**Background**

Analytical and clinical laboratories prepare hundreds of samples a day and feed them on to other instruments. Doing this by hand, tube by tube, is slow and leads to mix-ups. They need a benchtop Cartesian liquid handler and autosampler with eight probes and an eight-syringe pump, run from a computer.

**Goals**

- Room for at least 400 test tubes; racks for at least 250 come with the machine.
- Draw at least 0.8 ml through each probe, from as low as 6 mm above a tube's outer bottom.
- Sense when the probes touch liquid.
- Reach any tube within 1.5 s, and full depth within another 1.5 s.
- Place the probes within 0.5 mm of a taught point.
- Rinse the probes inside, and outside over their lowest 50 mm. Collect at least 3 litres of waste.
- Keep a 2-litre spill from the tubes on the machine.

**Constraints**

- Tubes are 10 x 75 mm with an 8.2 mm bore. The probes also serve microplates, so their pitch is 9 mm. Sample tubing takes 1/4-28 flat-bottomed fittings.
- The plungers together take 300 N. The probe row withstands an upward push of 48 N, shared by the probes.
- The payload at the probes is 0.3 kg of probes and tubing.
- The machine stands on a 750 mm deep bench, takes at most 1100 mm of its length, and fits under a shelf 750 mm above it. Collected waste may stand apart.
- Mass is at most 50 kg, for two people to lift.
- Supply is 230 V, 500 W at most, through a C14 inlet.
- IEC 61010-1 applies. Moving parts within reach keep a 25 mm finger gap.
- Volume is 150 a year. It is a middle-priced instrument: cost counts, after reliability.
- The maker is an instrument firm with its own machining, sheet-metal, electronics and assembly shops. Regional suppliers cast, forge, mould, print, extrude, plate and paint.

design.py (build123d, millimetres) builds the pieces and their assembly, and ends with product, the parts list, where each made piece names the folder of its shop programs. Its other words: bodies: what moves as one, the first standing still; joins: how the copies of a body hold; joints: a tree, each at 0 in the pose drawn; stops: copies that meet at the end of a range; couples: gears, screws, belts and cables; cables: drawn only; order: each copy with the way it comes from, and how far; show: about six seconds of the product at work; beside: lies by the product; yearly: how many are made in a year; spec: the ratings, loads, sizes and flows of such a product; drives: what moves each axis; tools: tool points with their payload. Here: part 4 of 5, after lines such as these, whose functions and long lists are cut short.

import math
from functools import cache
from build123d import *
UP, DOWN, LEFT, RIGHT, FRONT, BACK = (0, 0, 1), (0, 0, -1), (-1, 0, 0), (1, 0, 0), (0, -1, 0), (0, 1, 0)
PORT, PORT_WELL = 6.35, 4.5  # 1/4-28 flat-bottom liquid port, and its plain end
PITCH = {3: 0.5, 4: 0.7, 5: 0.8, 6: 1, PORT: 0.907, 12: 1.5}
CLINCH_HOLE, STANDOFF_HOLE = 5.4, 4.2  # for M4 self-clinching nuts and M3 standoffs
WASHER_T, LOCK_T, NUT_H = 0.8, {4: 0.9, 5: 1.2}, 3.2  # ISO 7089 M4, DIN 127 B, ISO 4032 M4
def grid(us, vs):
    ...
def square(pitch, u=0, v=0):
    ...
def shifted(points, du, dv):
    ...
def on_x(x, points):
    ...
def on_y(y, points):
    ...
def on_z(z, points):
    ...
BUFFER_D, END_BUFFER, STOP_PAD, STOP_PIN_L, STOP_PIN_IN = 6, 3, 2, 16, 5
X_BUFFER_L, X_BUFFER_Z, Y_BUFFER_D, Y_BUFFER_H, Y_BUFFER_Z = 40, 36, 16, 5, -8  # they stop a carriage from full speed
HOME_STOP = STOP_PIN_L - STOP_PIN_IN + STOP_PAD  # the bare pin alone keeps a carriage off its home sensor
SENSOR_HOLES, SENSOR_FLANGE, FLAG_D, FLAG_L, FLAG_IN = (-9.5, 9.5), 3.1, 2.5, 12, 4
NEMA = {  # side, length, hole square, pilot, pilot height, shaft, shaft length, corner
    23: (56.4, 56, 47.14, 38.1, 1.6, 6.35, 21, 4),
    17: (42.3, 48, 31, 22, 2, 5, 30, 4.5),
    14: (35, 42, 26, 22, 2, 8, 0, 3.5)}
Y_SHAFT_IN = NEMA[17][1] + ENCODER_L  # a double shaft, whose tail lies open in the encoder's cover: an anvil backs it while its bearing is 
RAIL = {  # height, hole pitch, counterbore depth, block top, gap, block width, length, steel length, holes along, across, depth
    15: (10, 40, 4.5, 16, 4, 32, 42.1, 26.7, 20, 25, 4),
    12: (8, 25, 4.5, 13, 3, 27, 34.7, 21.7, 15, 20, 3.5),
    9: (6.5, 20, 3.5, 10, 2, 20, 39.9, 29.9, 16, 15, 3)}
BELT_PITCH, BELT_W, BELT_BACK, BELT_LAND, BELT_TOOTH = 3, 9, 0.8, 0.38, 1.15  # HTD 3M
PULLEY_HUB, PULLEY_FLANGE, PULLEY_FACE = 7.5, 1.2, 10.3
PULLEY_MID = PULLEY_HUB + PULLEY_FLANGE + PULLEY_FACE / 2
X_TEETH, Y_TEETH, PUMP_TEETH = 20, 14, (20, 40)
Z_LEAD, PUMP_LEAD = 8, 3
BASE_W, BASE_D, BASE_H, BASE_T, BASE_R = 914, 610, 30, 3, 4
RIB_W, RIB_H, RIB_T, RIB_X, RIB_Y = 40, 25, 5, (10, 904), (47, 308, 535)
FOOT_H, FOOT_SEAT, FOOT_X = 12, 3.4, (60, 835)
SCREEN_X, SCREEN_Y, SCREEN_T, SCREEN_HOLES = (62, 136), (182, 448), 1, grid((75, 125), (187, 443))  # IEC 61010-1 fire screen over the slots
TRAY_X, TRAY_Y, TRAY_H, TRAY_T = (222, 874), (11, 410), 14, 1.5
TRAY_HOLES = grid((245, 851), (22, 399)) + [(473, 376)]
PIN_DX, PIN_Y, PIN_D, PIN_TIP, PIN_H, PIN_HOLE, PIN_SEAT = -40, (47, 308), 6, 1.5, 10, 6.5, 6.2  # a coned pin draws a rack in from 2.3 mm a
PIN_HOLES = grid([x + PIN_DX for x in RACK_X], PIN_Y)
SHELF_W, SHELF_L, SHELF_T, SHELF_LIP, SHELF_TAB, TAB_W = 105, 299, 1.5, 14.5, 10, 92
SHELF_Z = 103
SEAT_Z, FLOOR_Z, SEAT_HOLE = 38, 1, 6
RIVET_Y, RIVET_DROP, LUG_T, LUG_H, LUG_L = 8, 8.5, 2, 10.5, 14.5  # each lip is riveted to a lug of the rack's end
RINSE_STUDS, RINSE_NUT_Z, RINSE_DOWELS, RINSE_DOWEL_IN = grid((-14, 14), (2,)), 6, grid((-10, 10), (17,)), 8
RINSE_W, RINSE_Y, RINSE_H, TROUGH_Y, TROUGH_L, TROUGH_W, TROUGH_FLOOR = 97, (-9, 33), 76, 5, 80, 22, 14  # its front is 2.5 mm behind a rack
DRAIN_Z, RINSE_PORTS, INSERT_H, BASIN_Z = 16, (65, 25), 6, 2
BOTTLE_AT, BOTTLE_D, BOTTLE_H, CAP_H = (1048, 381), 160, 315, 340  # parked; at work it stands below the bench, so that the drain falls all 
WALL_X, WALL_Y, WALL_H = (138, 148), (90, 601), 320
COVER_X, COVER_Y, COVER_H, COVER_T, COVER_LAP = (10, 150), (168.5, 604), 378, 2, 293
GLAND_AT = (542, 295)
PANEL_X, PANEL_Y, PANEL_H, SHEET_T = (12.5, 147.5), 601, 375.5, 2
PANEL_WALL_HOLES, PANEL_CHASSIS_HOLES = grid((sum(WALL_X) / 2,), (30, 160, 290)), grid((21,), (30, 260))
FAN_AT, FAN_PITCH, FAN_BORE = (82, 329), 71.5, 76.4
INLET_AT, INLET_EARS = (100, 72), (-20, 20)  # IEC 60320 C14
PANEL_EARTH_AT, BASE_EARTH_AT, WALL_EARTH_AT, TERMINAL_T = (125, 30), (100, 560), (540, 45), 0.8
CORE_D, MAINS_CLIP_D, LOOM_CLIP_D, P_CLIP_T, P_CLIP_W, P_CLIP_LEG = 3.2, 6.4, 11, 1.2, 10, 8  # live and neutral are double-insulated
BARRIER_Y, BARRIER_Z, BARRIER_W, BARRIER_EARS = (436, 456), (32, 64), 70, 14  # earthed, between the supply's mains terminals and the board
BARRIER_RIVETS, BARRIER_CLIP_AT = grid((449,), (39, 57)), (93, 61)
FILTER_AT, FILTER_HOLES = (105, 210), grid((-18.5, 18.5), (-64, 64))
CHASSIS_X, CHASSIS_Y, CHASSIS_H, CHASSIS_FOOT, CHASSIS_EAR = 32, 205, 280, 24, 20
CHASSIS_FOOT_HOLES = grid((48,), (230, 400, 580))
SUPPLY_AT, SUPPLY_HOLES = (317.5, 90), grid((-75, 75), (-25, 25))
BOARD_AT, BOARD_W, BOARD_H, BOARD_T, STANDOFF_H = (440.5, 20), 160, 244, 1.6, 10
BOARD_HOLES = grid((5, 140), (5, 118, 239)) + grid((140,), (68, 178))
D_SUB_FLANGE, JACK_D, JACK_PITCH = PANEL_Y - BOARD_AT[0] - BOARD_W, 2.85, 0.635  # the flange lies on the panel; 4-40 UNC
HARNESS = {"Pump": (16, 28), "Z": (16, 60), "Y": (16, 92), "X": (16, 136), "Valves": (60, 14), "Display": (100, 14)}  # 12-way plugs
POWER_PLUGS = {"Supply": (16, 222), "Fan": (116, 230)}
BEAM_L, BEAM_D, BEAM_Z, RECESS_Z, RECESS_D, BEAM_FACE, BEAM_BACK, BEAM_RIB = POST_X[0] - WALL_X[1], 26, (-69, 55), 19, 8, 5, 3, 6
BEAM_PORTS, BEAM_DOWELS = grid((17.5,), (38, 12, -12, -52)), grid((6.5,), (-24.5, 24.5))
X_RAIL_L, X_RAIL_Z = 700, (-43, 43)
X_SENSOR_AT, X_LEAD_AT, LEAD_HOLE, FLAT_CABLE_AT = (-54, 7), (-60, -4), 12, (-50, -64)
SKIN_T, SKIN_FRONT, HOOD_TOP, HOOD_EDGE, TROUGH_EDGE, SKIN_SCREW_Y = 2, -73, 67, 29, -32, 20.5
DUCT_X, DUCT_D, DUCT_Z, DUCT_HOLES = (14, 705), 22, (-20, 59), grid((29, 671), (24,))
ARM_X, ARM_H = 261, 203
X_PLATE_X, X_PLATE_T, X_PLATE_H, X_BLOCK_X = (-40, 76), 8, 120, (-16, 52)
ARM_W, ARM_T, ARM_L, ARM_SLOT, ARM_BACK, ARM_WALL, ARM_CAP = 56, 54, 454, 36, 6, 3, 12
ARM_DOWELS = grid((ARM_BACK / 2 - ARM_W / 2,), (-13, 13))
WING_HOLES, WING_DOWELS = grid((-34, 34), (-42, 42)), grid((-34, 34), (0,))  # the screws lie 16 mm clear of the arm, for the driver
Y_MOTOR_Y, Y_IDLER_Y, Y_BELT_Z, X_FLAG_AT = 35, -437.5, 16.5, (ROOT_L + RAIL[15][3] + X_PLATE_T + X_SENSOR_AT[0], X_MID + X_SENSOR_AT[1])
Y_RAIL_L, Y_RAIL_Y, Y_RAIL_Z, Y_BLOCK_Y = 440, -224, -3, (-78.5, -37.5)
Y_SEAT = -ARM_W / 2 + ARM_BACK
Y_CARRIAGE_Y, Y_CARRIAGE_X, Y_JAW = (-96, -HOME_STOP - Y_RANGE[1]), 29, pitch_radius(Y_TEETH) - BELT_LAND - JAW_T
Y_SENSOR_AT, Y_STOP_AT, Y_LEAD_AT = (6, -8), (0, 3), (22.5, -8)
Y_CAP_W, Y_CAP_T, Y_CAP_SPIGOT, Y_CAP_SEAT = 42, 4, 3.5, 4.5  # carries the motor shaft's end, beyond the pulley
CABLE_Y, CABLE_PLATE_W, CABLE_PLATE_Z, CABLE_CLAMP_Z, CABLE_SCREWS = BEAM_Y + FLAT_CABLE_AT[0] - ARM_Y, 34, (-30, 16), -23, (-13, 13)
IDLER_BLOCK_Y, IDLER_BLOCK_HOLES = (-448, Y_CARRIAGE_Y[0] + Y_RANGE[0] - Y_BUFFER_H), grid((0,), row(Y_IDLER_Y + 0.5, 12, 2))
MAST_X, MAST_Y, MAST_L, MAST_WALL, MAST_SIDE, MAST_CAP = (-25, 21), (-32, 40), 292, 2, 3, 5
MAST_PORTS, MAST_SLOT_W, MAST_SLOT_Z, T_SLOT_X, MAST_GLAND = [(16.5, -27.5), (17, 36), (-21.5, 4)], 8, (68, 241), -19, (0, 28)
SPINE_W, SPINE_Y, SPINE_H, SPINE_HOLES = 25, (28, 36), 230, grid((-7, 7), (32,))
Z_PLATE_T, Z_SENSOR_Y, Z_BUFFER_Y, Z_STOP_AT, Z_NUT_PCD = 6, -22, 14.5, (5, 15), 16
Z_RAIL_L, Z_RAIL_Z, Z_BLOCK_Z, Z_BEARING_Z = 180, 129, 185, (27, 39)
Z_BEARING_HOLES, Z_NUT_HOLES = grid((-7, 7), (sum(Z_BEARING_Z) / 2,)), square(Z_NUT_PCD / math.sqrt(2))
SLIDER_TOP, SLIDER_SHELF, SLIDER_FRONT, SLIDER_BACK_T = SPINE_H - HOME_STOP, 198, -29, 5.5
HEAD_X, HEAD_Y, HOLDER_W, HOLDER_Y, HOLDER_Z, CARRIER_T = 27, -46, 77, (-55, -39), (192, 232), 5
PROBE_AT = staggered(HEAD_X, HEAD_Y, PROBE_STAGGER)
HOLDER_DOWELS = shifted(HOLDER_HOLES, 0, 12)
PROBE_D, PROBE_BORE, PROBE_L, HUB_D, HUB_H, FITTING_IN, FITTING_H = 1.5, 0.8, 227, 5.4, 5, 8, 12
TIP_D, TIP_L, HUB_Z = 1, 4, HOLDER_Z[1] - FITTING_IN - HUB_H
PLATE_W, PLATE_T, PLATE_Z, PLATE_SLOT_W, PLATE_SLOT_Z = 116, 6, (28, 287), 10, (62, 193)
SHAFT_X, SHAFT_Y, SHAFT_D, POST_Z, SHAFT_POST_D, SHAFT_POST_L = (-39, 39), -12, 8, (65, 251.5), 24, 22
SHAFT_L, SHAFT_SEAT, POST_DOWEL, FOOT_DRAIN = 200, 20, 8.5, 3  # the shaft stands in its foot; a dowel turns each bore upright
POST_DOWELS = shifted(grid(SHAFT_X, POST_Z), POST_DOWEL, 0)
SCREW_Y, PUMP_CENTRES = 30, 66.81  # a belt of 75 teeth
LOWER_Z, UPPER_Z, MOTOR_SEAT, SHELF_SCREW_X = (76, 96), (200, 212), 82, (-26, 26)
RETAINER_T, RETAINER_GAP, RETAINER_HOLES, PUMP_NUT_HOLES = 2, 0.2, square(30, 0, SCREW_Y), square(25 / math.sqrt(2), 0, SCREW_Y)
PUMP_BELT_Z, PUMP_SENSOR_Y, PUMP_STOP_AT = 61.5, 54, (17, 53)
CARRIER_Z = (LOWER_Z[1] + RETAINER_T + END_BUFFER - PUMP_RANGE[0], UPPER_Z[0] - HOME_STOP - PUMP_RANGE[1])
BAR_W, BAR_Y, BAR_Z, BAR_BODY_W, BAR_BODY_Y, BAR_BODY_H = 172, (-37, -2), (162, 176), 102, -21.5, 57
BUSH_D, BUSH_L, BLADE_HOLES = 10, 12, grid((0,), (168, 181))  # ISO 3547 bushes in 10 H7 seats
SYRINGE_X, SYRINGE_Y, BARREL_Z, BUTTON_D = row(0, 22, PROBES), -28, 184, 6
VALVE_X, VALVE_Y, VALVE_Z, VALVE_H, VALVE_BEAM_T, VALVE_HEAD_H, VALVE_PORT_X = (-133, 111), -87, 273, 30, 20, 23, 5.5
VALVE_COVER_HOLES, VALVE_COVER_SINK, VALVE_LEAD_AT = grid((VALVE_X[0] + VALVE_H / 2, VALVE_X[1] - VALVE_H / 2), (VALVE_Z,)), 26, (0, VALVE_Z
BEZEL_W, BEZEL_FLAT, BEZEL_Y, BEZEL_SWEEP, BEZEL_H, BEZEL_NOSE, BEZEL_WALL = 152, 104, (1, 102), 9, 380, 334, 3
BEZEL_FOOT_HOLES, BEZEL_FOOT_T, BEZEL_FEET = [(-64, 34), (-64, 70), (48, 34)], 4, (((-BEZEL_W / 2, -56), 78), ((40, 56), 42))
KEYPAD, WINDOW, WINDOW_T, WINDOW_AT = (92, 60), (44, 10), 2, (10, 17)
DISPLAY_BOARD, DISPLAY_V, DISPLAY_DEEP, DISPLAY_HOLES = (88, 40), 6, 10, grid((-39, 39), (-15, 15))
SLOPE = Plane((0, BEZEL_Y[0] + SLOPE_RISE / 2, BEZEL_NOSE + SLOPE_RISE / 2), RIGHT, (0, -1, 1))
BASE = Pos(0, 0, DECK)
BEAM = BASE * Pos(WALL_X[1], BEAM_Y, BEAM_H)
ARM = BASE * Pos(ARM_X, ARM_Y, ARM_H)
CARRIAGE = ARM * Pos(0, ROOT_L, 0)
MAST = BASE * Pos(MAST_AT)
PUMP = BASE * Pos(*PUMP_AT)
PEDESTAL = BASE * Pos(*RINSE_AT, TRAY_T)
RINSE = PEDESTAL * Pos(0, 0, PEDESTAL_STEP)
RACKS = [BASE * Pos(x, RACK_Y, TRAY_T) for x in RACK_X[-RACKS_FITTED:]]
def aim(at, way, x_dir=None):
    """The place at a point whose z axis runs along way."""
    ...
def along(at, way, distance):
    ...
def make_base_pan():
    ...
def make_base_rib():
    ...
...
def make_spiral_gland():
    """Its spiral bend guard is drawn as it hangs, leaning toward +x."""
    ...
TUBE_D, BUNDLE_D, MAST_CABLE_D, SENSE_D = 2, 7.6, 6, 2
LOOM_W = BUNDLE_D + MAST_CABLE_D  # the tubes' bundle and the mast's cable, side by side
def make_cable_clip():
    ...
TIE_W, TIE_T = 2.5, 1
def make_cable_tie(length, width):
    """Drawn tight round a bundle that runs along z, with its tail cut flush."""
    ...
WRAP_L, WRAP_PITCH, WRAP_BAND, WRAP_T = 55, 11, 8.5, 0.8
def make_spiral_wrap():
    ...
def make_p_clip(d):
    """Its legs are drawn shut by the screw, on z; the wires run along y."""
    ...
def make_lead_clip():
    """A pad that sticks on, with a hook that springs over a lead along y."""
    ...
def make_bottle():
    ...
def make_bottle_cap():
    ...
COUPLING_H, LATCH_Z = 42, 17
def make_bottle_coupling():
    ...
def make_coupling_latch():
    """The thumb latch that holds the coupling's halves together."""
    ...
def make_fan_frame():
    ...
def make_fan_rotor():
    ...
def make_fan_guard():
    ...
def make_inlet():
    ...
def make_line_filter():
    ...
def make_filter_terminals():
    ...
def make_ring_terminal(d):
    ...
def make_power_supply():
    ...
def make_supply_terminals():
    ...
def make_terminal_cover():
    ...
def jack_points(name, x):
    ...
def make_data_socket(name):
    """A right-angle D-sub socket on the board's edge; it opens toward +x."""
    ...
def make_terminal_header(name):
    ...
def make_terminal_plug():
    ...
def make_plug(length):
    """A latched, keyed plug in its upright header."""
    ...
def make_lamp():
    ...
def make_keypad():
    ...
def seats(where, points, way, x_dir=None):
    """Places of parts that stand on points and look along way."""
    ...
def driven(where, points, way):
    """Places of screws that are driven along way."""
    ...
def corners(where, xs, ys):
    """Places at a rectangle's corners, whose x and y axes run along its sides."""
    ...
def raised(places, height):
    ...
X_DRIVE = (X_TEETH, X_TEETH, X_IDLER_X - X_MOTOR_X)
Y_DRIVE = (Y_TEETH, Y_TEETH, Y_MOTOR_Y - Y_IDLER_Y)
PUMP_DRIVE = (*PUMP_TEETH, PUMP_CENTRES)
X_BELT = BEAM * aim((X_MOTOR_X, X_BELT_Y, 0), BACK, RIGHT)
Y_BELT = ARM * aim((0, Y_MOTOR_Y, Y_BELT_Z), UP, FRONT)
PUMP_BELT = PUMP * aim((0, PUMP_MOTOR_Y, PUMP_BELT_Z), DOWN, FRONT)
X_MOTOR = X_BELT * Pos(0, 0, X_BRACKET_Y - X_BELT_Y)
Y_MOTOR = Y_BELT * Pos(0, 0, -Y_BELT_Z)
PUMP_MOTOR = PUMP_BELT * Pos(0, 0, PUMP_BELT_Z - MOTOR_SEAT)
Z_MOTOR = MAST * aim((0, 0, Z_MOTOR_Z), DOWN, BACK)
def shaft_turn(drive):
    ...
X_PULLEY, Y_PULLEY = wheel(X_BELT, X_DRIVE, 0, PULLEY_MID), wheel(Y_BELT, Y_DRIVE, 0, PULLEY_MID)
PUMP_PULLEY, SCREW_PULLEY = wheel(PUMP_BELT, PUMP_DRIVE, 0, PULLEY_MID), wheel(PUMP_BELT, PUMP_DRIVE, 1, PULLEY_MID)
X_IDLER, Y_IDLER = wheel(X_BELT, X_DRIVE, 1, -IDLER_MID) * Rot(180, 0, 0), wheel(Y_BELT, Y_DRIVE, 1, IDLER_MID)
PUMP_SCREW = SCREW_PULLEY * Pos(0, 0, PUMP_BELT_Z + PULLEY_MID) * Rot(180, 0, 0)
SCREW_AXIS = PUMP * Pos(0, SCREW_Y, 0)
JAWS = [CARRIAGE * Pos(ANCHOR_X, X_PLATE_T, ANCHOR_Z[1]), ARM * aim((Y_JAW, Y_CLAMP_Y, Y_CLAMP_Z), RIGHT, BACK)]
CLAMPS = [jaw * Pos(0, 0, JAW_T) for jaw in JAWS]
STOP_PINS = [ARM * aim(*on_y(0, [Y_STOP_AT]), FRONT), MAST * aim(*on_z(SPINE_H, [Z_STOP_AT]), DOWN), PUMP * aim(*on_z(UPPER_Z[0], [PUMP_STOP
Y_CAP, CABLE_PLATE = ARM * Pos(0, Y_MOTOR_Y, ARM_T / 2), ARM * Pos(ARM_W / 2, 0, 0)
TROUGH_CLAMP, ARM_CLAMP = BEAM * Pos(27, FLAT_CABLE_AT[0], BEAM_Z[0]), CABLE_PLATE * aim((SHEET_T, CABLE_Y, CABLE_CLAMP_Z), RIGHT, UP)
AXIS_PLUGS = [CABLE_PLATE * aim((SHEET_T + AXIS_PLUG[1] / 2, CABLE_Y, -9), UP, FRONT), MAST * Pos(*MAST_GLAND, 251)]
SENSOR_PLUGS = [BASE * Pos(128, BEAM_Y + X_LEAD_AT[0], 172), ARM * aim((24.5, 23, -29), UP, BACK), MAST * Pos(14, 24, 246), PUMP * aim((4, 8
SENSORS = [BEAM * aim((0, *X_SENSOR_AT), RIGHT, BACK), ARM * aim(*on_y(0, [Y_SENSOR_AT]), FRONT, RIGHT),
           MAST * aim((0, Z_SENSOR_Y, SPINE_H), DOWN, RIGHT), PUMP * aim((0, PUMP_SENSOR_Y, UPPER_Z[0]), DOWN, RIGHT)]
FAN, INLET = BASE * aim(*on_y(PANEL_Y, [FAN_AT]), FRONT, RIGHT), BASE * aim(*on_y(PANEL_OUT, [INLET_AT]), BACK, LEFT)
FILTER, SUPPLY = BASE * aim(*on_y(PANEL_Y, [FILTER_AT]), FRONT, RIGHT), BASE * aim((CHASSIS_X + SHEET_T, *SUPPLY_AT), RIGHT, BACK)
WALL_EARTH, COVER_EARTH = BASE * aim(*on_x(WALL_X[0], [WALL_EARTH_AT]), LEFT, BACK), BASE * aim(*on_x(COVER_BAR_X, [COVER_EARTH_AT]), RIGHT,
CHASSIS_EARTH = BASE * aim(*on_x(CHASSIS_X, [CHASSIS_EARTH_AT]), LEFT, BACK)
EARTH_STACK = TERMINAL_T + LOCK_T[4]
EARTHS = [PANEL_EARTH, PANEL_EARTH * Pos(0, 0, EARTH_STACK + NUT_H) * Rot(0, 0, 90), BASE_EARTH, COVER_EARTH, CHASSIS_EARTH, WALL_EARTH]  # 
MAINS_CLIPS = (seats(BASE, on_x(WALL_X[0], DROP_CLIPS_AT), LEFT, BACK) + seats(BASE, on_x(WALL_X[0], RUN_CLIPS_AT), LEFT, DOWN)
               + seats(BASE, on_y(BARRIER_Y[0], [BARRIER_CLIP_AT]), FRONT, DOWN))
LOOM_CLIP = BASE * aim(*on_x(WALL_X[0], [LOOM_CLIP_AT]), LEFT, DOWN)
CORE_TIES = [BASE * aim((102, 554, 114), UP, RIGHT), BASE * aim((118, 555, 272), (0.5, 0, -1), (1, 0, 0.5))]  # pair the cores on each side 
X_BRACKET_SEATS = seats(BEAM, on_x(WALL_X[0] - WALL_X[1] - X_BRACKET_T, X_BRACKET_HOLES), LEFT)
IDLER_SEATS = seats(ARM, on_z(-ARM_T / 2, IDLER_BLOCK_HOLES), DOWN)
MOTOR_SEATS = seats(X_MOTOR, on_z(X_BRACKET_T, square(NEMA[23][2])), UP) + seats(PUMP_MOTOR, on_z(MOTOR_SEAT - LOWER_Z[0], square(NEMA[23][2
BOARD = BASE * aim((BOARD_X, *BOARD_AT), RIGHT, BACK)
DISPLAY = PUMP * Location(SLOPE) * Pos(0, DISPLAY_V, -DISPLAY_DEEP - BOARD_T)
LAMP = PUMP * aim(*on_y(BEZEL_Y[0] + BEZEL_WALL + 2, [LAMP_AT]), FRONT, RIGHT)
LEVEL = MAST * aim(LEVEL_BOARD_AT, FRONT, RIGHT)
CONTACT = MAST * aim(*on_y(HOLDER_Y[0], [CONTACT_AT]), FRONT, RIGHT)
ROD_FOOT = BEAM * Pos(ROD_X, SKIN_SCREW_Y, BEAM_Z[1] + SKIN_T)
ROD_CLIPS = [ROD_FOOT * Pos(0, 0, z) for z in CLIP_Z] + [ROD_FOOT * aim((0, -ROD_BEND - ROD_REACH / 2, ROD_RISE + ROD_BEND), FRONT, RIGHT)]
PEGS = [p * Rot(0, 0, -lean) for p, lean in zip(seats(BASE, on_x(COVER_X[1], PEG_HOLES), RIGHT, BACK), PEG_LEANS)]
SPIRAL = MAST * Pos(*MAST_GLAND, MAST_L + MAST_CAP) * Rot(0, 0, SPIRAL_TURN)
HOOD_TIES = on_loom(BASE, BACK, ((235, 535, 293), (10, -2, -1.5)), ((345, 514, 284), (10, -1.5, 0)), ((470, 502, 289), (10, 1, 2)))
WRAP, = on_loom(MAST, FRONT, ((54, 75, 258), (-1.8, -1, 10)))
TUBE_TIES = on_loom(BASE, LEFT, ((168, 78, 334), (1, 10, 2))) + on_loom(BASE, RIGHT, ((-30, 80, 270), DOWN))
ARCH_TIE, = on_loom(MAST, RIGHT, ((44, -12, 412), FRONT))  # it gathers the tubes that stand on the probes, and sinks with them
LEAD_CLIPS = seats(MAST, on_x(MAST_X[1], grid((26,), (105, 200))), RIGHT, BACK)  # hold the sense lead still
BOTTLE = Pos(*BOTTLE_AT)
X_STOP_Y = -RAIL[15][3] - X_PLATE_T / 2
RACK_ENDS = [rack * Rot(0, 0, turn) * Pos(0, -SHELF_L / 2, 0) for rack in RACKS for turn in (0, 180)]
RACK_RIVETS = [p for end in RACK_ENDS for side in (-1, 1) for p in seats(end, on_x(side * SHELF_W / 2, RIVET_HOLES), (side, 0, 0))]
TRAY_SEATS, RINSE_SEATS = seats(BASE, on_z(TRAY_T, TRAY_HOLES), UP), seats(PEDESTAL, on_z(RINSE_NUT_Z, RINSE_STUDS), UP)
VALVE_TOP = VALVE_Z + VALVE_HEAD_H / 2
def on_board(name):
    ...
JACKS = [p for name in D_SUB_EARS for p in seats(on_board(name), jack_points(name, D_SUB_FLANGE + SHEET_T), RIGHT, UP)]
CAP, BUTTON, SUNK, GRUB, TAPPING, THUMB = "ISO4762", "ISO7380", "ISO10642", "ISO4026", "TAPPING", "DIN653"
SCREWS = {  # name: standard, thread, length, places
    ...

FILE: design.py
    "Valve cover screw": (CAP, 4, 50, driven(PUMP, on_y(VALVE_Y + VALVE_COVER_SINK, VALVE_COVER_HOLES), BACK)),
}


def screws(name):
    *size, places = SCREWS[name]
    return copies(make_screw(*size), places)


def copies(part, places):
    return [place * part for place in places]


if __name__ == "__main__":
    assembly = Compound(children=[
        BASE * make_base_pan(),  # Base pan-1
        *copies(make_corner_weld(BASE_T, BASE_R, BASE_H), [p * aim((0, 0, 0), DOWN, BACK) for p in corners(BASE, (0, BASE_W), (0, BASE_D))]),  # Base weld
        BASE * make_air_screen(),  # Air screen-1
        *copies(make_rivet(SCREEN_T + BASE_T), seats(BASE, on_z(SCREEN_T, SCREEN_HOLES), UP)),  # Screen rivet
        *copies(make_base_rib(), [BASE * Pos(0, y, -BASE_T) for y in RIB_Y]),  # Base rib
        *copies(make_rubber_foot(), seats(BASE, on_z(-BASE_T - RIB_H, grid(FOOT_X, RIB_Y)), UP)),  # Rubber foot
        *copies(make_clinch_nut(), seats(BASE, on_z(-BASE_T, TRAY_HOLES), DOWN)),  # Tray nut
        BASE * make_tray(),  # Tray-1
        *copies(make_corner_weld(TRAY_T, TRAY_T, TRAY_H), corners(BASE, TRAY_X, TRAY_Y)),  # Tray weld
        *copies(make_rack_pin(), seats(BASE, on_z(0, PIN_HOLES), UP)),  # Rack pin
        *copies(make_ring(4.3, 9, 0, WASHER_T), TRAY_SEATS),  # Tray washer
        *copies(make_rack_end(), RACK_ENDS),  # Rack end
        *copies(make_rack_shelf(), raised(RACKS, SHELF_Z)),  # Rack shelf
        *copies(make_rack_seat(), raised(RACKS, SEAT_Z)),  # Rack seat
        *copies(make_rack_floor(), raised(RACKS, FLOOR_Z)),  # Rack floor
        *copies(make_rivet(SHELF_T + LUG_T), RACK_RIVETS),  # Rack rivet
        *copies(make_clinch_stud(16), seats(PEDESTAL, on_z(-TRAY_T, RINSE_STUDS), UP)),  # Rinse stud
        PEDESTAL * make_rinse_pedestal(),  # Rinse pedestal-1
        *copies(make_ring(4.3, 9, 0, WASHER_T), RINSE_SEATS),  # Rinse washer
        *copies(make_locknut(4, 7, NUT_H, 5), raised(RINSE_SEATS, WASHER_T)),  # Rinse nut
        *copies(make_pin(5, 2 * RINSE_DOWEL_IN), seats(RINSE, on_z(-RINSE_DOWEL_IN, RINSE_DOWELS), UP)),  # Rinse dowel
        RINSE * make_rinse_body(),  # Rinse body-1
        RINSE * Pos(0, TROUGH_Y, RINSE_H) * make_rinse_insert(),  # Rinse insert-1
        *copies(make_port_plug(), seats(RINSE, [(-RINSE_W / 2, TROUGH_Y, z) for z in RINSE_PORTS], LEFT)),  # Port plug
        RINSE * aim((0, RINSE_Y[1], DRAIN_Z), BACK) * make_hose_barb(),  # Hose barb-1
        BOTTLE * make_bottle(),  # Waste bottle-1
        BOTTLE * make_bottle_cap(),  # Bottle cap-1
        BOTTLE * Pos(0, 0, CAP_H) * make_bottle_coupling(),  # Bottle coupling-1
        BOTTLE * Pos(0, 0, CAP_H + LATCH_Z) * Rot(0, 0, -70) * make_coupling_latch(),  # Coupling latch-1
        # tower
        BASE * make_tower_wall(),  # Tower wall-1
        BEAM * aim(*on_x(WALL_X[0] - WALL_X[1], [X_LEAD_AT]), LEFT) * make_lead_bush(WALL_X[1] - WALL_X[0]),  # Sensor lead bush-1
        BASE * make_cover_bar(),  # Cover bar-1
        BASE * make_tower_cover(),  # Tower cover-1
        *copies(make_clinch_stud(10), [COVER_EARTH * Pos(0, 0, -COVER_T), CHASSIS_EARTH * Pos(0, 0, -SHEET_T)]),  # Earth stud
        *copies(make_peg(), PEGS),  # Peg
        BASE * aim((WALL_X[1], *GLAND_AT), RIGHT) * make_gland(),  # Tower gland-1
        BASE * make_chassis(),  # Chassis-1
        *copies(make_clinch_nut(), seats(BASE, on_z(SHEET_T, CHASSIS_FOOT_HOLES), UP) + seats(BASE, on_y(PANEL_Y - SHEET_T, PANEL_CHASSIS_HOLES), FRONT)),  # Chassis nut
        BASE * make_mains_barrier(),  # Mains barrier-1
        BASE * aim(*on_y(BARRIER_Y[0] + SHEET_T, [BARRIER_CLIP_AT]), BACK) * make_clinch_nut(),  # Barrier nut-1
        *copies(make_rivet(2 * SHEET_T), seats(BASE, on_x(CHASSIS_X + 2 * SHEET_T, BARRIER_RIVETS), RIGHT)),  # Barrier rivet
        *copies(make_p_clip(MAINS_CLIP_D), MAINS_CLIPS),  # Mains clip
        LOOM_CLIP * make_p_clip(LOOM_CLIP_D),  # Loom clip-1
        *copies(make_cable_tie(2 * CORE_D, CORE_D), CORE_TIES),  # Core tie
        SUPPLY * make_power_supply(),  # Power supply-1
        SUPPLY * make_supply_terminals(),  # Supply terminals-1
        SUPPLY * make_terminal_cover(),  # Terminal cover-1
        *copies(make_ring(3, STANDOFF_HOLE, 0, STANDOFF_H), seats(BOARD, on_z(-STANDOFF_H, BOARD_HOLES), UP)),  # Standoff
        BOARD * make_controller_board(),  # Controller board-1
        on_board("Bus socket") * make_data_socket("Bus socket"),  # Bus socket-1
        on_board("Serial socket") * make_data_socket("Serial socket"),  # Serial socket-1
        on_board("Input header") * make_terminal_header("Input header"),  # Input header-1
        on_board("Output header") * make_terminal_header("Output header"),  # Output header-1
        on_board("Output header") * make_terminal_plug(),  # Output plug-1
        *copies(make_plug(21.7), [BOARD * Pos(*p, BOARD_T) for p in HARNESS.values()]),  # Harness plug
        *copies(make_plug(9.7), [BOARD * Pos(*p, BOARD_T) for p in POWER_PLUGS.values()]),  # Power plug
        BASE * make_rear_panel(),  # Rear panel-1
        *copies(make_hex_stud(JACK_D, 6, 4.75, 4, 3.5), JACKS),  # Jack screw
        FAN * make_fan_frame(),  # Fan frame-1
        FAN * make_fan_rotor(),  # Fan rotor-1
        FAN * Pos(0, 0, -SHEET_T) * Rot(180, 0, 0) * make_fan_guard(),  # Fan guard-1
        *copies(make_locknut(4, 7, NUT_H, 5), seats(FAN, on_z(4, square(FAN_PITCH)), UP)),  # Fan nut
        INLET * make_inlet(),  # Mains inlet-1
        *copies(make_locknut(3, 5.5, 2.4, 4), seats(INLET, [(x, 0, -SHEET_T) for x in INLET_EARS], DOWN)),  # Inlet nut
        FILTER * make_line_filter(),  # Line filter-1
        *copies(make_filter_terminals(), [FILTER, FILTER * Rot(0, 0, 180)]),  # Filter terminals
        *copies(make_ring_terminal(4), EARTHS),  # Earth terminal
        *copies(make_lock_washer(4), raised(EARTHS, TERMINAL_T)),  # Earth washer
        *copies(make_nut(4, 7, NUT_H), raised(EARTHS[:-1], EARTH_STACK)),  # Earth nut
        PUMP * make_bezel(),  # Bezel-1
        PUMP * make_bezel_return(),  # Bezel return-1
        *copies(make_ring(4, 5, -BEZEL_FOOT_T, 0), driven(PUMP, on_z(0, BEZEL_FOOT_HOLES), UP)),  # Bezel insert
        PUMP * Location(SLOPE) * Pos(0, 0, -1) * make_keypad(),  # Keypad-1
        PUMP * Location(SLOPE) * Pos(*WINDOW_AT, -WINDOW_T) * make_display_window(),  # Display window-1
        *copies(make_ring(3.2, 6, 0, DISPLAY_DEEP - BEZEL_WALL), seats(DISPLAY, on_z(BOARD_T, DISPLAY_HOLES), UP)),  # Display spacer
        DISPLAY * make_display_board(),  # Display board-1
        *copies(make_nut(3, 5.5, 2.4), seats(DISPLAY, on_z(0, DISPLAY_HOLES), DOWN)),  # Display nut
        LAMP * make_lamp(),  # Power lamp-1
        # X axis
        BASE * make_post(),  # Post-1
        BEAM * make_beam(),  # Beam-1
        *copies(make_pin(5, 16), seats(BEAM, on_x(-8, BEAM_DOWELS) + on_x(BEAM_L - 8, BEAM_DOWELS), RIGHT)),  # Beam dowel
        BEAM * make_beam_hood(),  # Beam hood-1
        BEAM * make_beam_trough(),  # Beam trough-1
        TROUGH_CLAMP * make_flat_cable_clamp(22),  # Trough cable clamp-1
        *copies(make_hex_stud(4, 8, 7, DUCT_D - SKIN_T, 8), seats(BEAM, on_y(BEAM_D, DUCT_HOLES), BACK, RIGHT)),  # Duct standoff
        BEAM * make_rear_duct(),  # Rear duct-1
        ROD_FOOT * make_rod_foot(),  # Rod foot-1
        ROD_FOOT * make_cable_rod(),  # Cable rod-1
        *copies(make_cable_clip(), ROD_CLIPS),  # Cable clip
        *copies(make_cable_tie(LOOM_W, BUNDLE_D), HOOD_TIES),  # Loom tie
        *copies(make_cable_tie(BUNDLE_D + 0.4, BUNDLE_D), TUBE_TIES + [ARCH_TIE]),  # Tube tie
        WRAP * make_spiral_wrap(),  # Spiral wrap-1
        *copies(make_rail(15, X_RAIL_L), seats(BEAM, [(BEAM_L / 2, 0, z) for z in X_RAIL_Z], FRONT, RIGHT)),  # X rail
        *copies(make_rail_block(15), seats(BEAM, on_y(0, grid([ARM_X - WALL_X[1] + x for x in X_BLOCK_X], X_RAIL_Z)), FRONT, RIGHT)),  # X block
        CARRIAGE * make_x_plate(),  # X plate-1
        CARRIAGE * make_belt_anchor(),  # Belt anchor-1
        *copies(make_belt_jaw(), JAWS),  # Belt jaw
        *copies(make_belt_clamp(), CLAMPS),  # Belt clamp
        BEAM * make_x_motor_bracket(),  # X motor bracket-1
        *copies(make_lock_washer(5), X_BRACKET_SEATS),  # X bracket washer
        X_MOTOR * make_motor(23),  # X motor-1
        X_MOTOR * Pos(0, 0, -NEMA[23][1]) * make_encoder(),  # X encoder-1
        X_MOTOR * shaft_turn(X_DRIVE) * make_motor_shaft(23),  # X motor shaft-1
        *copies(make_ring(4.3, 9, 0, WASHER_T), MOTOR_SEATS),  # Motor washer
        *copies(make_locknut(4, 7, NUT_H, 5), raised(MOTOR_SEATS, WASHER_T)),  # Motor nut
        X_PULLEY * make_pulley(X_TEETH, 6.35),  # X pulley-1
        X_IDLER * make_idler(X_TEETH),  # X idler-1
        X_IDLER * make_idler_stud(),  # X idler stud-1
        X_BELT * make_belt(*X_DRIVE),  # X belt-1
        *copies(make_home_sensor(), SENSORS),  # Home sensor
        *copies(make_inline_plug(*SENSOR_PLUG), SENSOR_PLUGS),  # Sensor plug
        *copies(make_inline_plug(*AXIS_PLUG), AXIS_PLUGS),  # Axis plug
        *copies(make_pin(FLAG_D, FLAG_L), [ARM * aim((FLAG_IN - ARM_W / 2, *X_FLAG_AT), LEFT), ARM * aim(*on_y(Y_CARRIAGE_Y[1] - FLAG_IN, [Y_SENSOR_AT]), BACK),
                                           MAST * Pos(0, Z_SENSOR_Y, SLIDER_TOP - FLAG_IN), PUMP * Pos(0, PUMP_SENSOR_Y, CARRIER_Z[1] - FLAG_IN)]),  # Home flag
        *copies(make_x_buffer(), [BEAM * aim((x, X_STOP_Y, X_BUFFER_Z), way, BACK) for x, way in ((0, LEFT), (BEAM_L, RIGHT))]),  # X buffer
        ARM * aim((0, IDLER_BLOCK_Y[1], Y_BUFFER_Z), FRONT) * make_buffer(Y_BUFFER_H, Y_BUFFER_D),  # Y buffer-1
        *copies(make_buffer(END_BUFFER), [MAST * aim((0, Z_BUFFER_Y, Z_BEARING_Z[1]), DOWN), PUMP * aim((0, SCREW_Y + 15, LOWER_Z[1] + RETAINER_T), DOWN)]),  # End buffer
        *copies(make_pin(BUFFER_D, STOP_PIN_L), raised(STOP_PINS, -STOP_PIN_IN)),  # Stop pin
        *copies(make_buffer(STOP_PAD), [pin * Rot(180, 0, 0) for pin in raised(STOP_PINS, HOME_STOP - STOP_PAD)]),  # Home buffer
        # Y axis
        ARM * make_arm_root(),  # Arm root-1
        *copies(make_pin(4, 12), seats(CARRIAGE, on_y(-6, WING_DOWELS), BACK)),  # Root dowel
        ARM * make_arm(),  # Arm-1
        *copies(make_pin(3, 10), seats(ARM, on_y(-5, ARM_DOWELS), BACK)),  # Arm dowel
        ARM * Pos(0, -ARM_L, 0) * make_arm_cap(),  # Arm cap-1
        ARM * aim((Y_SEAT, Y_RAIL_Y, Y_RAIL_Z), RIGHT, BACK) * make_rail(12, Y_RAIL_L),  # Y rail-1
        *copies(make_rail_block(12), seats(ARM, [(Y_SEAT, y, Y_RAIL_Z) for y in Y_BLOCK_Y], RIGHT, BACK)),  # Y block
        Y_MOTOR * make_motor(17, Y_SHAFT_IN),  # Y motor-1
        Y_MOTOR * Pos(0, 0, -NEMA[17][1]) * Rot(0, 0, 90) * make_encoder(NEMA[17][5]),  # Y encoder-1
        Y_MOTOR * shaft_turn(Y_DRIVE) * make_motor_shaft(17, Y_SHAFT_IN),  # Y motor shaft-1
        Y_PULLEY * make_pulley(Y_TEETH, 5),  # Y pulley-1
        Y_CAP * make_y_bearing_cap(),  # Y bearing cap-1

        Y_CAP * Pos(0, 0, -Y_CAP_SPIGOT) * make_ring(7.66, 13, 0, 4),  # Y bearing outer-1
        Y_CAP * Pos(0, 0, -Y_CAP_SPIGOT) * make_ring(5, 7.6, 0, 4),  # Y bearing inner-1
        CABLE_PLATE * make_cable_plate(),  # Cable plate-1
        ARM_CLAMP * make_flat_cable_clamp(CABLE_PLATE_W, CABLE_SCREWS),  # Arm cable clamp-1
        ARM * make_idler_block(),  # Idler block-1
        *copies(make_ring(4.3, 9, 0, WASHER_T), IDLER_SEATS),  # Idler block washer
        *copies(make_lock_washer(4), raised(IDLER_SEATS, WASHER_T)),  # Idler lock washer
        Y_IDLER * make_idler(Y_TEETH),  # Y idler-1
        Y_IDLER * make_idler_stud(),  # Y idler stud-1
        Y_BELT * make_belt(*Y_DRIVE),  # Y belt-1
        ARM * make_y_carriage(),  # Y carriage-1
        ARM * make_mast_bracket(),  # Mast bracket-1
        ARM * Pos(EAR_X, MAST_FACE + MAST_WALL, 0) * make_nut_bar(),  # Nut bar-1
        # Z axis
        MAST * make_mast(),  # Mast-1
        MAST * Pos(0, 0, MAST_L) * make_mast_cap(),  # Mast cap-1
        SPIRAL * make_spiral_gland(),  # Mast gland-1
        *copies(make_lead_clip(), LEAD_CLIPS),  # Lead clip
        *copies(make_nut(12, 15, 2.8), [MAST * aim(*on_z(MAST_L, [MAST_GLAND]), DOWN, RIGHT), BASE * aim((WALL_X[0], *GLAND_AT), LEFT, BACK)]),  # Gland nut
        MAST * make_mast_foot(),  # Mast foot-1
        MAST * make_probe_guide(),  # Probe guide-1
        MAST * make_spine(),  # Spine-1
        MAST * aim((0, SPINE_Y[0], Z_RAIL_Z), FRONT, UP) * make_rail(9, Z_RAIL_L),  # Z rail-1
        MAST * aim((0, SPINE_Y[0], Z_BLOCK_Z), FRONT, UP) * make_rail_block(9),  # Z block-1
        MAST * make_z_bearing_block(),  # Z bearing block-1
        MAST * Pos(0, 0, Z_BEARING_Z[1] - 5) * make_ring(6.96, 11, 0, 5),  # Z bearing outer-1
        MAST * Pos(0, 0, Z_BEARING_Z[1] - 5) * make_ring(5, 6.9, 0, 5),  # Z bearing inner-1
        MAST * Pos(0, 0, SPINE_H) * make_z_motor_plate(),  # Z motor plate-1
        Z_MOTOR * make_motor(14),  # Z motor-1
        Z_MOTOR * Pos(0, 0, -NEMA[14][1]) * make_encoder(),  # Z encoder-1
        MAST * make_z_screw(),  # Z lead screw-1
        MAST * Pos(0, 0, SLIDER_TOP) * make_flanged_nut(8, 10.2, 11.5, 22, 3.5, Z_NUT_HOLES),  # Z nut-1
        MAST * make_z_slider(),  # Z slider-1
        MAST * make_probe_carrier(),  # Probe carrier-1
        MAST * make_probe_holder(),  # Probe holder-1
        *copies(make_pin(3, 10), seats(MAST, on_y(CARRIER_Y - 5, HOLDER_DOWELS), BACK)),  # Holder dowel
        CONTACT * make_ring_terminal(3),  # Contact terminal-1
        CONTACT * Pos(0, 0, TERMINAL_T) * make_nut(3, 5.5, 2.4),  # Contact nut-1
        *copies(make_probe(), seats(MAST, on_z(HUB_Z + HUB_H, PROBE_AT), UP)),  # Probe
        *copies(make_probe_hub(), seats(MAST, on_z(HUB_Z, PROBE_AT), UP)),  # Probe hub
        *copies(make_fitting(), seats(MAST, on_z(HOLDER_Z[1], PROBE_AT), UP)),  # Probe fitting
        MAST * make_level_housing(),  # Level housing-1
        LEVEL * make_level_board(),  # Level board-1
        MAST * make_level_lid(),  # Level lid-1
        # pump
        PUMP * make_pump_plate(),  # Pump plate-1
        *copies(make_shaft_foot(), seats(PUMP, on_y(0, grid(SHAFT_X, POST_Z[:1])), FRONT, RIGHT)),  # Shaft foot
        *copies(make_shaft_post(), seats(PUMP, on_y(0, grid(SHAFT_X, POST_Z[1:])), FRONT, RIGHT)),  # Shaft post
        *copies(make_pin(3, 10), seats(PUMP, on_y(PLATE_T, POST_DOWELS), FRONT)),  # Post dowel
        *copies(make_pin(SHAFT_D, SHAFT_L), [PUMP * Pos(x, SHAFT_Y, POST_Z[0] + SHAFT_POST_D / 2 - SHAFT_SEAT) for x in SHAFT_X]),  # Guide shaft
        PUMP * aim(*on_y(PLATE_T, [VALVE_LEAD_AT]), BACK) * make_lead_bush(PLATE_T),  # Lead bush-1
        PUMP * make_lower_shelf(),  # Lower shelf-1
        PUMP * make_upper_shelf(),  # Upper shelf-1
        *copies(make_ring(12.56, 22, 0, 7), [SCREW_AXIS * Pos(0, 0, LOWER_Z[1] - z) for z in (14, 7)]),  # Thrust bearing outer
        *copies(make_ring(8, 12.5, 0, 7), [SCREW_AXIS * Pos(0, 0, LOWER_Z[1] - z) for z in (14, 7)]),  # Thrust bearing inner
        SCREW_AXIS * Pos(0, 0, UPPER_Z[0]) * make_ring(10.26, 19, 0, 6),  # Top bearing outer-1
        SCREW_AXIS * Pos(0, 0, UPPER_Z[0]) * make_ring(6, 10.2, 0, 6),  # Top bearing inner-1
        PUMP * Pos(0, 0, LOWER_Z[1]) * make_bearing_retainer(),  # Bearing retainer-1
        PUMP_SCREW * make_pump_screw(),  # Pump lead screw-1
        SCREW_AXIS * Pos(0, 0, PUMP_BELT_Z + PULLEY_MID) * make_pulley_spacer(),  # Pulley spacer-1
        SCREW_PULLEY * make_pulley(PUMP_TEETH[1], 8),  # Screw pulley-1
        *copies(make_nut(8, 13, 4), [SCREW_PULLEY * Pos(0, 0, 2 * PULLEY_MID - PULLEY_HUB + z) for z in (0, 4)]),  # Lock nut
        PUMP_MOTOR * make_motor(23),  # Pump motor-1
        PUMP_MOTOR * Pos(0, 0, -NEMA[23][1]) * Rot(0, 0, 180) * make_encoder(),  # Pump encoder-1
        PUMP_MOTOR * shaft_turn(PUMP_DRIVE) * make_motor_shaft(23),  # Pump motor shaft-1
        PUMP_PULLEY * make_pulley(PUMP_TEETH[0], 6.35),  # Pump pulley-1
        PUMP_BELT * make_belt(*PUMP_DRIVE),  # Pump belt-1
        SCREW_AXIS * Pos(0, 0, CARRIER_Z[1]) * make_flanged_nut(PUMP_SCREW_D, 18, 20, 32, 5, shifted(PUMP_NUT_HOLES, 0, -SCREW_Y)),  # Pump nut-1
        PUMP * make_nut_carrier(),  # Nut carrier-1
        PUMP * make_plunger_bar(),  # Plunger bar-1
        *copies(make_ring(SHAFT_D + 0.04, BUSH_D, 0, BUSH_L), [PUMP * Pos(x, SHAFT_Y, BAR_Z[0] + z) for z, x in grid((0, BAR_BODY_H - BUSH_L), SHAFT_X)]),  # Guide bush
        PUMP * make_valve_beam(),  # Valve beam-1
        *copies(make_valve(), [PUMP * Pos(x, SYRINGE_Y, VALVE_Z) for x in SYRINGE_X]),  # Valve
        *copies(make_fitting(), [PUMP * Pos(x + port, SYRINGE_Y, VALVE_TOP) for port, x in grid((VALVE_PORT_X, -VALVE_PORT_X), SYRINGE_X)]),  # Valve fitting
        *copies(make_syringe_barrel(), [PUMP * Pos(x, SYRINGE_Y, 0) for x in SYRINGE_X]),  # Syringe barrel
        *copies(make_syringe_plunger(), [PUMP * Pos(x, SYRINGE_Y, 0) for x in SYRINGE_X]),  # Syringe plunger
        PUMP * make_valve_cover(),  # Valve cover-1
        # screws
        *screws("Foot screw"),  # Foot screw
        *screws("Deck screw"),  # Deck screw
        *screws("Tray screw"),  # Tray screw
        *screws("Column screw"),  # Column screw
        *screws("Rib screw"),  # Rib screw
        *screws("Cover bar screw"),  # Cover bar screw
        *screws("Chassis screw"),  # Chassis screw
        *screws("Bezel screw"),  # Bezel screw
        *screws("Cover screw"),  # Cover screw
        *screws("Peg screw"),  # Peg screw
        *screws("Panel screw"),  # Panel screw
        *screws("Filter screw"),  # Filter screw
        *screws("Fan screw"),  # Fan screw
        *screws("Earth screw"),  # Earth screw
        *screws("Base earth screw"),  # Base earth screw
        *screws("Wall earth screw"),  # Wall earth screw
        *screws("Clip screw"),  # Clip screw
        *screws("Inlet screw"),  # Inlet screw
        *screws("Supply screw"),  # Supply screw
        *screws("Board screw"),  # Board screw
        *screws("Display screw"),  # Display screw
        *screws("Beam screw"),  # Beam screw
        *screws("X rail screw"),  # X rail screw
        *screws("X block screw"),  # X block screw
        *screws("Anchor screw"),  # Anchor screw
        *screws("Jaw screw"),  # Jaw screw
        *screws("Clamp screw"),  # Clamp screw
        *screws("X bracket screw"),  # X bracket screw
        *screws("X motor screw"),  # X motor screw
        *screws("Pulley set screw"),  # Pulley set screw
        *screws("Sensor screw"),  # Sensor screw
        *screws("Hood screw"),  # Hood screw
        *screws("Trough screw"),  # Trough screw
        *screws("Rod foot screw"),  # Rod foot screw
        *screws("Rod set screw"),  # Rod set screw
        *screws("Duct thumb screw"),  # Duct thumb screw
        *screws("Wing screw"),  # Wing screw
        *screws("Arm screw"),  # Arm screw
        *screws("Y motor screw"),  # Y motor screw
        *screws("Cable plate screw"),  # Cable plate screw
        *screws("Cable clamp screw"),  # Cable clamp screw
        *screws("Y rail screw"),  # Y rail screw
        *screws("Y block screw"),  # Y block screw
        *screws("Idler block screw"),  # Idler block screw
        *screws("Arm cap screw"),  # Arm cap screw
        *screws("Bracket screw"),  # Bracket screw
        *screws("Mast clamp screw"),  # Mast clamp screw
        *screws("Spine foot screw"),  # Spine foot screw
        *screws("Spine head screw"),  # Spine head screw
        *screws("Z rail screw"),  # Z rail screw
        *screws("Z block screw"),  # Z block screw
        *screws("Z bearing screw"),  # Z bearing screw
        *screws("Z motor screw"),  # Z motor screw
        *screws("Z nut screw"),  # Z nut screw
        *screws("Mast foot screw"),  # Mast foot screw
        *screws("Mast side screw"),  # Mast side screw
        *screws("Mast cap screw"),  # Mast cap screw
        *screws("Tongue screw"),  # Tongue screw
        *screws("Holder screw"),  # Holder screw
        *screws("Contact screw"),  # Contact screw
        *screws("Guide screw"),  # Guide screw
        *screws("Level housing screw"),  # Level housing screw
        *screws("Level board screw"),  # Level board screw
        *screws("Lid screw"),  # Lid screw
        *screws("Post screw"),  # Post screw
        *screws("Shaft set screw"),  # Shaft set screw
        *screws("Shelf screw"),  # Shelf screw
        *screws("Pump screw"),  # Pump screw
        *screws("Retainer screw"),  # Retainer screw
        *screws("Pump motor screw"),  # Pump motor screw
        *screws("Pump nut screw"),  # Pump nut screw
        *screws("Blade screw"),  # Blade screw
        *screws("Plunger set screw"),  # Plunger set screw
        *screws("Valve screw"),  # Valve screw
        *screws("Valve beam screw"),  # Valve beam screw
        *screws("Valve cover screw"),  # Valve cover screw
    ])

# ================================================================ product
PLATE, PROFILE, SHEET, STEEL, STAINLESS, ACETAL = "aluminium 6061-T6", "aluminium 6063-T6", "aluminium 5052-H32", "steel DC01", "stainless steel 304", "acetal (POM)"
ANODISED, IVORY, PUTTY, WHITE = "anodised aluminium", "#e2e1da paint", "#c3c2b8 paint", "#efeee8 plastic"
MADE = {
    (SHEET, PUTTY): ["Base pan"],
    (SHEET, IVORY): ["Tower cover"],
    (PLATE, IVORY): ["Tower wall", "Pump plate", "Valve beam"],
    (PLATE, PUTTY): ["Post"],
    (PROFILE, "aluminium"): ["Base rib", "Cover bar"],
    (SHEET, "aluminium"): ["Chassis", "Mains barrier"],
    (SHEET, ANODISED): ["Rack shelf", "Rack seat", "Rack floor"],
    (PROFILE, ANODISED): ["Beam hood", "Beam trough", "Rear duct", "Arm", "Mast", "Mast bracket"],
    (PROFILE, "black anodised aluminium"): ["Beam"],
    (PLATE, ANODISED): ["Peg", "Rod foot", "Arm root", "Y carriage", "Mast cap", "Mast foot", "Probe carrier", "Shaft post", "Shaft foot", "Nut carrier", "Plunger bar"],
    (PLATE, "aluminium"): ["X plate", "Belt anchor", "Belt jaw", "Belt clamp", "Idler block", "Spine", "Z motor plate", "Z bearing block", "Z slider", "Lower shelf", "Upper shelf", "Pulley spacer", "Y bearing cap"],
    (STEEL, "zinc steel"): ["Rear panel", "X motor bracket", "Bearing retainer", "Cable plate"],
    (STAINLESS, "stainless steel"): ["Tray", "Nut bar"],
    ("stainless spring steel 301", "stainless steel"): ["Cable rod"],
    ("stainless steel 316", "stainless steel"): ["Probe", "Probe hub"],
    (ACETAL, WHITE): ["Probe holder", "Probe guide", "Rinse pedestal"],
    ("PP", WHITE): ["Rinse body", "Rinse insert"],
    ("ABS", "#a5a7a6 plastic"): ["Rack end"],
    ("ABS", IVORY): ["Bezel", "Bezel return"],
    ("PA12", IVORY): ["Valve cover", "Arm cap", "Level housing", "Level lid"],
    ("acrylic", "#1c221c plastic"): ["Display window"],
    ("FR4", "green plastic"): ["Controller board", "Display board", "Level board"],
}


def thread(d, start, way, length, male=False, pitch=None):
    return {"male": male, "d": d, "pitch": pitch or PITCH[d], "from": list(start), "to": list(along(start, way, length))}


def tapped(points, way, d, length):
    return [thread(d, p, way, length) for p in points]


def stem(d, length):
    return [thread(d, (0, 0, 0), DOWN, length, male=True)]


def unit(name, material, finish, grams, threads=(), **words):
    return {"bought": name, "material": material, "finish": finish, "grams": grams, **({"threads": list(threads)} if threads else {}), **words}


def rail_set(axis, size, name, grams_a_metre, length, block_grams):
    return {f"{axis} rail": unit(name, "bearing steel", "ground steel", round(grams_a_metre * length / 1000)),
            f"{axis} block": unit(name, "bearing steel", "ground steel", block_grams, tapped(on_z(RAIL[size][3], block_holes(size)), DOWN, 3, RAIL[size][10]))}


def motor_case(name, size, grams):
    return unit(name, "laminated steel", "black paint", grams, () if size == 23 else tapped(on_z(0, square(NEMA[size][2])), DOWN, 3, 4.5))


def pulley(teeth, bore, grams):
    hub = hub_diameter(bore) / 2
    return unit(f"timing pulley HTD 3M, {teeth} teeth, 9 mm belt, bore {bore}", "aluminium 6061", "aluminium", grams, [thread(3, (hub, 0, PULLEY_HUB / 2), LEFT, hub - bore / 2)])


def idler(axis, teeth, grams):
    name = f"toothed idler HTD 3M, {teeth} teeth, 9 mm belt, on two ball bearings and an M5 stud"
    return {f"{axis} idler": unit(name, "aluminium 6061", "aluminium", grams), f"{axis} idler stud": unit(name, "steel", "zinc steel", 7, stem(5, 6))}


def lock_washer(d, grams):
    return unit(f"spring lock washer M{d}, DIN 127 B, {d + 0.1} x {LOCK_D[d]} x {LOCK_T[d]}", "spring steel", "zinc steel", grams)


def lead_bush(length):
    return unit(f"ribbed rubber cable bush for a {LEAD_HOLE} mm hole, {length} long", "rubber", "black rubber", round(0.06 * length, 1))


def rivet(grip):
    return unit(f"blind rivet 3 x 8, aluminium, set in {grip} mm", "aluminium AlMg3.5", "aluminium", 0.37, set=True)


def data_socket(name, use, grams):
    return unit(use, "steel", "tin", grams, [thread(JACK_D, p, LEFT, 5, pitch=JACK_PITCH) for p in jack_points(name, D_SUB_FLANGE)])


def belt(drive, kind):
    teeth = belt_teeth(*drive)
    return unit(f"timing belt round-tooth 3 mm, 9 wide, {kind}, {teeth * BELT_PITCH} long, {teeth} teeth", "rubber", "black rubber", round(teeth * 0.059, 1), flexible=True)


def screw_piece(standard, d, length, _):
    if standard == THUMB:
        return unit(f"knurled thumb screw M{d} x {length}, low, head {4 * d} x {d - 0.5}", "stainless steel 303", "stainless steel", 2 * d - 3, stem(d, length))
    return {"bought": f"{standard} {'' if standard == TAPPING else 'M'}{d}x{length}", "finish": "stainless steel"}


X_STEPPER = "NEMA stepper motor 23, 56 x 56, D shaft 6.35, 1.2 N m, 2.8 A, with 500-line encoder and plug-in leads"
Y_STEPPER = "NEMA stepper motor 17, 42 x 48, double shaft, D shaft 5 x 30, 0.55 N m, 1.7 A, with 500-line through-bore encoder and plug-in leads"
Z_STEPPER = "lead screw stepper motor 14, 35 x 42, 0.22 N m, 1.2 A, Tr8 x 8, 205 long, with polymer nut, 500-line encoder and plug-in leads"
PUMP_STEPPER = X_STEPPER
PUMP_SPINDLE = "lead screw Tr12 x 3, whirled, with plain collar, machined ends and flanged bronze nut"
SYRINGE = "gastight syringe 1 ml, 60 mm stroke, glass barrel, PTFE plunger tip, 1/4-28 thread"
BLOWER = "axial fan 80 x 80 x 25, 24 V, 64 m3/h"
WASTE = "HDPE bottle 4 l with vented 83 mm screw cap and quick coupling"
TERMINALS = "pluggable screw terminal block 5.08 mm, 10-way, with right-angle header"
PSU = "enclosed power supply 24 V 350 W, 14.6 A, 215 x 115 x 30, with covered barrier terminals"
MAINS_FILTER = "mains line filter 250 V 6 A, two-stage, with terminal blocks"
FERRULE = "flangeless tube fitting 1/4-28 with ETFE ferrule"
BOUGHT = {
    "Rubber foot": unit("rubber foot 25 x 12, screw hole M5, 14 kg", "rubber", "black rubber", 6),
    "Lead bush": lead_bush(PLATE_T),
    "Sensor lead bush": lead_bush(WALL_X[1] - WALL_X[0]),
    "Base weld": unit("TIG filler rod 5356, melted in and dressed flush", "aluminium 5356", PUTTY, 1),
    "Tray weld": unit("TIG filler rod 308L, melted in and dressed flush", "stainless steel 308L", "stainless steel", 0.3),
    "Air screen": unit("framed wire mesh 266 x 74, 2 mm pitch, 0.5 mm wire", STAINLESS, "stainless steel", 55),
    "Screen rivet": rivet(SCREEN_T + BASE_T),
    "Rack rivet": rivet(SHELF_T + LUG_T),
    "Barrier rivet": rivet(2 * SHEET_T),
    "Rack pin": unit(f"self-clinching pilot pin {PIN_D} x {PIN_H} with coned tip, for a {PIN_HOLE} mm hole", "stainless steel 420", "stainless steel", 1.8),
    "Trough cable clamp": unit("self-adhesive flat cable clamp, 18 mm", "PA6", WHITE, 1),
    "Arm cable clamp": unit("flat cable clamp, 18 mm, for two M3 screws", "PA6", WHITE, 1.5),
    "Axis plug": unit("Micro-Fit 3.0 in-line plug and receptacle, latched, 12-way, 5 A a pin", "PA6", "black plastic", 5),
    "Sensor plug": unit("in-line plug and receptacle 1.25 mm, latched, 3-way", "PA6", WHITE, 0.3),
    "Jack screw": unit("D-sub jack screw 4-40, hexagon 4.75 x 4, stud 6", "brass", "nickel", 0.7, [thread(JACK_D, (0, 0, 0), DOWN, 6, True, JACK_PITCH)]),
    "Earth washer": lock_washer(4, 0.19),
    "Idler lock washer": lock_washer(4, 0.19),
    "X bracket washer": lock_washer(5, 0.36),
    "Gland nut": unit("hex lock nut M12x1.5, 15 across flats, 2.8 high", "brass", "nickel", 2.3, [thread(12, (0, 0, 0), UP, 2.8)]),
    "Contact terminal": unit("ring terminal M3, insulated, 0.5 to 1.5 mm2", "copper", "tin", 0.6),
    "Display spacer": unit("nylon spacer 6 x 3.2, 7 long", "PA6", WHITE, 0.2),
    "Duct standoff": unit("hexagon standoff with stud, M4 x 20", "brass", "nickel", 7.2, stem(4, 8) + tapped([(0, 0, DUCT_D - SKIN_T)], DOWN, 4, 8)),
    "Port plug": unit("port plug 1/4-28 with sealing lip", "PP", "dark grey plastic", 3, stem(PORT, FITTING_IN)),
    "Hose barb": unit("hose barb M12 x 1.5 for 1/4 inch hose, with sealing thread", "PP", WHITE, 3, stem(12, 10)),
    "Waste bottle": unit(WASTE, "HDPE", "#e6e3d6 plastic", 380),
    "Bottle cap": unit(WASTE, "PP", "#ece7d4 plastic", 85),
    "Bottle coupling": unit(WASTE, "PP", "#b9a582 plastic", 8),
    "Coupling latch": unit(WASTE, "stainless steel 301", "stainless steel", 1.7),
    "Tower gland": unit("cable gland M12 x 1.5 with long thread and bend guard, for cable 3.5 to 7", "PA6", WHITE, 6, stem(12, GLAND_STEM)),
    "Mast gland": unit("cable gland M12 x 1.5 with spiral bend guard, for cable 3.5 to 7", "PA6", WHITE, 7, stem(12, 8)),
    "Cable clip": unit("twin cable clip for a 6 mm rod", "PA6", WHITE, 0.4, flexible=True),
    **{name: unit(f"nylon cable tie {TIE_W} wide, 80 N, pulled tight and cut", "PA6", WHITE, 0.2) for name in ("Loom tie", "Tube tie", "Core tie")},
    "Spiral wrap": unit(f"spiral cable wrap for bundles of 10 to 30, cut to {WRAP_L}", "HDPE", WHITE, 1.2, flexible=True),
    "Lead clip": unit("self-adhesive cable clip 10 x 10, for a 2 mm lead", "PA6", WHITE, 0.2),
    "Mains clip": unit(f"nylon P-clip {MAINS_CLIP_D} mm, {P_CLIP_W} wide, M4", "PA6", "black plastic", 0.7),
    "Loom clip": unit(f"nylon P-clip {LOOM_CLIP_D} mm, {P_CLIP_W} wide, M4", "PA6", "black plastic", 1),
    "Power supply": unit(PSU, "aluminium", "aluminium", 730, tapped(on_z(0, SUPPLY_HOLES), UP, 4, 5)),
    "Supply terminals": unit(PSU, "PBT", "black plastic", 30),
    "Terminal cover": unit(PSU, "PC", "clear", 2),
    "Mains inlet": unit("IEC appliance inlet with switch and fuse, C14, 10 A, screwed", "PA6", "black plastic", 30),
    "Line filter": unit(MAINS_FILTER, "steel", "tin", 250, tapped(on_z(0, FILTER_HOLES), UP, 4, 4)),
    "Filter terminals": unit(MAINS_FILTER, "PA6", "black plastic", 5),
    "Earth terminal": unit("ring terminal M4, insulated, 1.5 to 2.5 mm2", "copper", "tin", 0.8),
    "Fan frame": unit(BLOWER, "PBT", "black plastic", 43.5),
    "Fan rotor": unit(BLOWER, "PBT", "black plastic", 30),
    "Fan guard": unit("wire finger guard for 80 mm fan", "steel", "chrome", 20),
    "Bus socket": data_socket("Bus socket", "D-sub socket 25-way, right-angle, with 4-40 inserts, for the instrument bus", 18),
    "Serial socket": data_socket("Serial socket", "D-sub socket 9-way, right-angle, with 4-40 inserts, for RS-232", 9),
    "Input header": unit("terminal header 5.08 mm, 8-way, right-angle", "PA6", "green plastic", 4),
    "Output header": unit(TERMINALS, "PA6", "green plastic", 5),
    "Output plug": unit(TERMINALS, "PA6", "green plastic", 14),
    "Harness plug": unit("Micro-Fit 3.0 header with latched plug, 12-way, 5 A a pin", "PA6", "black plastic", 4),
    "Power plug": unit("Micro-Fit 3.0 header with latched plug, 4-way, 8.5 A a pin", "PA6", "black plastic", 2),
    "Keypad": unit("self-adhesive membrane keypad with start and stop keys and a 6-way tail at 1 mm pitch, 24 V 50 mA", "PET", "#d9d8d4 plastic", 7),
    "Home sensor": unit("slotted optical switch 5 V with logic output and leads, 5 mm slot", "PC", "black plastic", 2),
    "X buffer": unit(f"self-adhesive polyurethane buffer strip {X_BUFFER_L} x {X_PLATE_T} x {END_BUFFER}, 70 Shore A", "polyurethane rubber", "black rubber", 1.2),
    **rail_set("X", 15, f"profile rail and carriage miniature 15, standard, {X_RAIL_L} long, 4.61 kN", 1060, X_RAIL_L, 59),
    **rail_set("Y", 12, f"profile rail and carriage miniature 12, standard, {Y_RAIL_L} long, 2.84 kN", 650, Y_RAIL_L, 34),
    **rail_set("Z", 9, f"profile rail and carriage miniature 9, long, {Z_RAIL_L} long, 2.55 kN", 380, Z_RAIL_L, 26),
    "X motor": motor_case(X_STEPPER, 23, 690),
    "X motor shaft": unit(X_STEPPER, "stainless steel 303", "ground steel", 10),
    "X encoder": unit(X_STEPPER, "PC", "black plastic", 16),
    "Y motor": motor_case(Y_STEPPER, 17, 348),
    "Y motor shaft": unit(Y_STEPPER, "stainless steel 303", "ground steel", 13),
    "Y encoder": unit(Y_STEPPER, "PC", "black plastic", 16),
    "Z motor": motor_case(Z_STEPPER, 14, 210),
    "Z encoder": unit(Z_STEPPER, "PC", "black plastic", 16),
    "Z lead screw": unit(Z_STEPPER, STAINLESS, "rolled steel", 72, [thread(8, (0, 0, Z_BEARING_Z[1] + 2), UP, SPINE_H - Z_BEARING_Z[1] - 2, True, 2)]),
    "Z nut": unit(Z_STEPPER, ACETAL, "black plastic", 3, [thread(8, (0, 0, 3.5), DOWN, 15, pitch=2)]),
    "Pump motor": motor_case(PUMP_STEPPER, 23, 690),
    "Pump motor shaft": unit(PUMP_STEPPER, "stainless steel 303", "ground steel", 10),
    "Pump encoder": unit(PUMP_STEPPER, "PC", "black plastic", 16),
    "Pump lead screw": unit(PUMP_SPINDLE, STAINLESS, "stainless steel", 93, [thread(PUMP_SCREW_D, (0, 0, LOWER_Z[1] + PUMP_COLLAR), UP, UPPER_Z[0] - LOWER_Z[1] - PUMP_COLLAR - 0.5, True, PUMP_LEAD),
                                                                              thread(8, (0, 0, PUMP_SCREW_END), UP, 11.5, True, 1)]),
    "Pump nut": unit(PUMP_SPINDLE, "bronze", "bronze", 54, [thread(PUMP_SCREW_D, (0, 0, 5), DOWN, 25, pitch=PUMP_LEAD)]),
    "X pulley": pulley(X_TEETH, 6.35, 11),
    "Y pulley": pulley(Y_TEETH, 5, 7),
    "Pump pulley": pulley(PUMP_TEETH[0], 6.35, 11),
    "Screw pulley": pulley(PUMP_TEETH[1], 8, 40),
    **idler("X", X_TEETH, 12),
    **idler("Y", Y_TEETH, 8),
    "X belt": belt(X_DRIVE, "open"),
    "Y belt": belt(Y_DRIVE, "open"),
    "Pump belt": belt(PUMP_DRIVE, "endless"),
    "Guide shaft": unit(f"hardened and ground stainless shaft 8 f7, {SHAFT_L} long, X90CrMoV18, 54 HRC", "stainless steel 440B", "ground steel", 77),
    "Guide bush": unit("wrapped composite bush 8 x 10 x 12", "mild steel strip with sintered bronze and PTFE lining", "tin", 2.54),
    "Valve": unit("three-way solenoid valve 24 V 2.6 W, PTFE diaphragm, 1/4-28 ports, two M3 mounting holes, 2-way plug", "PEEK", "#d8cfb8 plastic", 75,
                  tapped([(x, 0, VALVE_HEAD_H / 2) for x in (-VALVE_PORT_X, VALVE_PORT_X)], DOWN, PORT, FITTING_IN) + tapped([(0, 0, -VALVE_HEAD_H / 2)], UP, PORT, 6)),
    "Syringe barrel": unit(SYRINGE, "glass", "clear", 12, [thread(PORT, (0, 0, BARREL_TOP), UP, 6, True)]),
    "Syringe plunger": unit(SYRINGE, "stainless steel 316", "stainless steel", 9),
    "Probe fitting": unit(FERRULE, "PEEK", "#6b4a2b plastic", 1, stem(PORT, FITTING_IN)),
    "Valve fitting": unit(FERRULE, "PEEK", "#c9b9a3 plastic", 1, stem(PORT, FITTING_IN)),
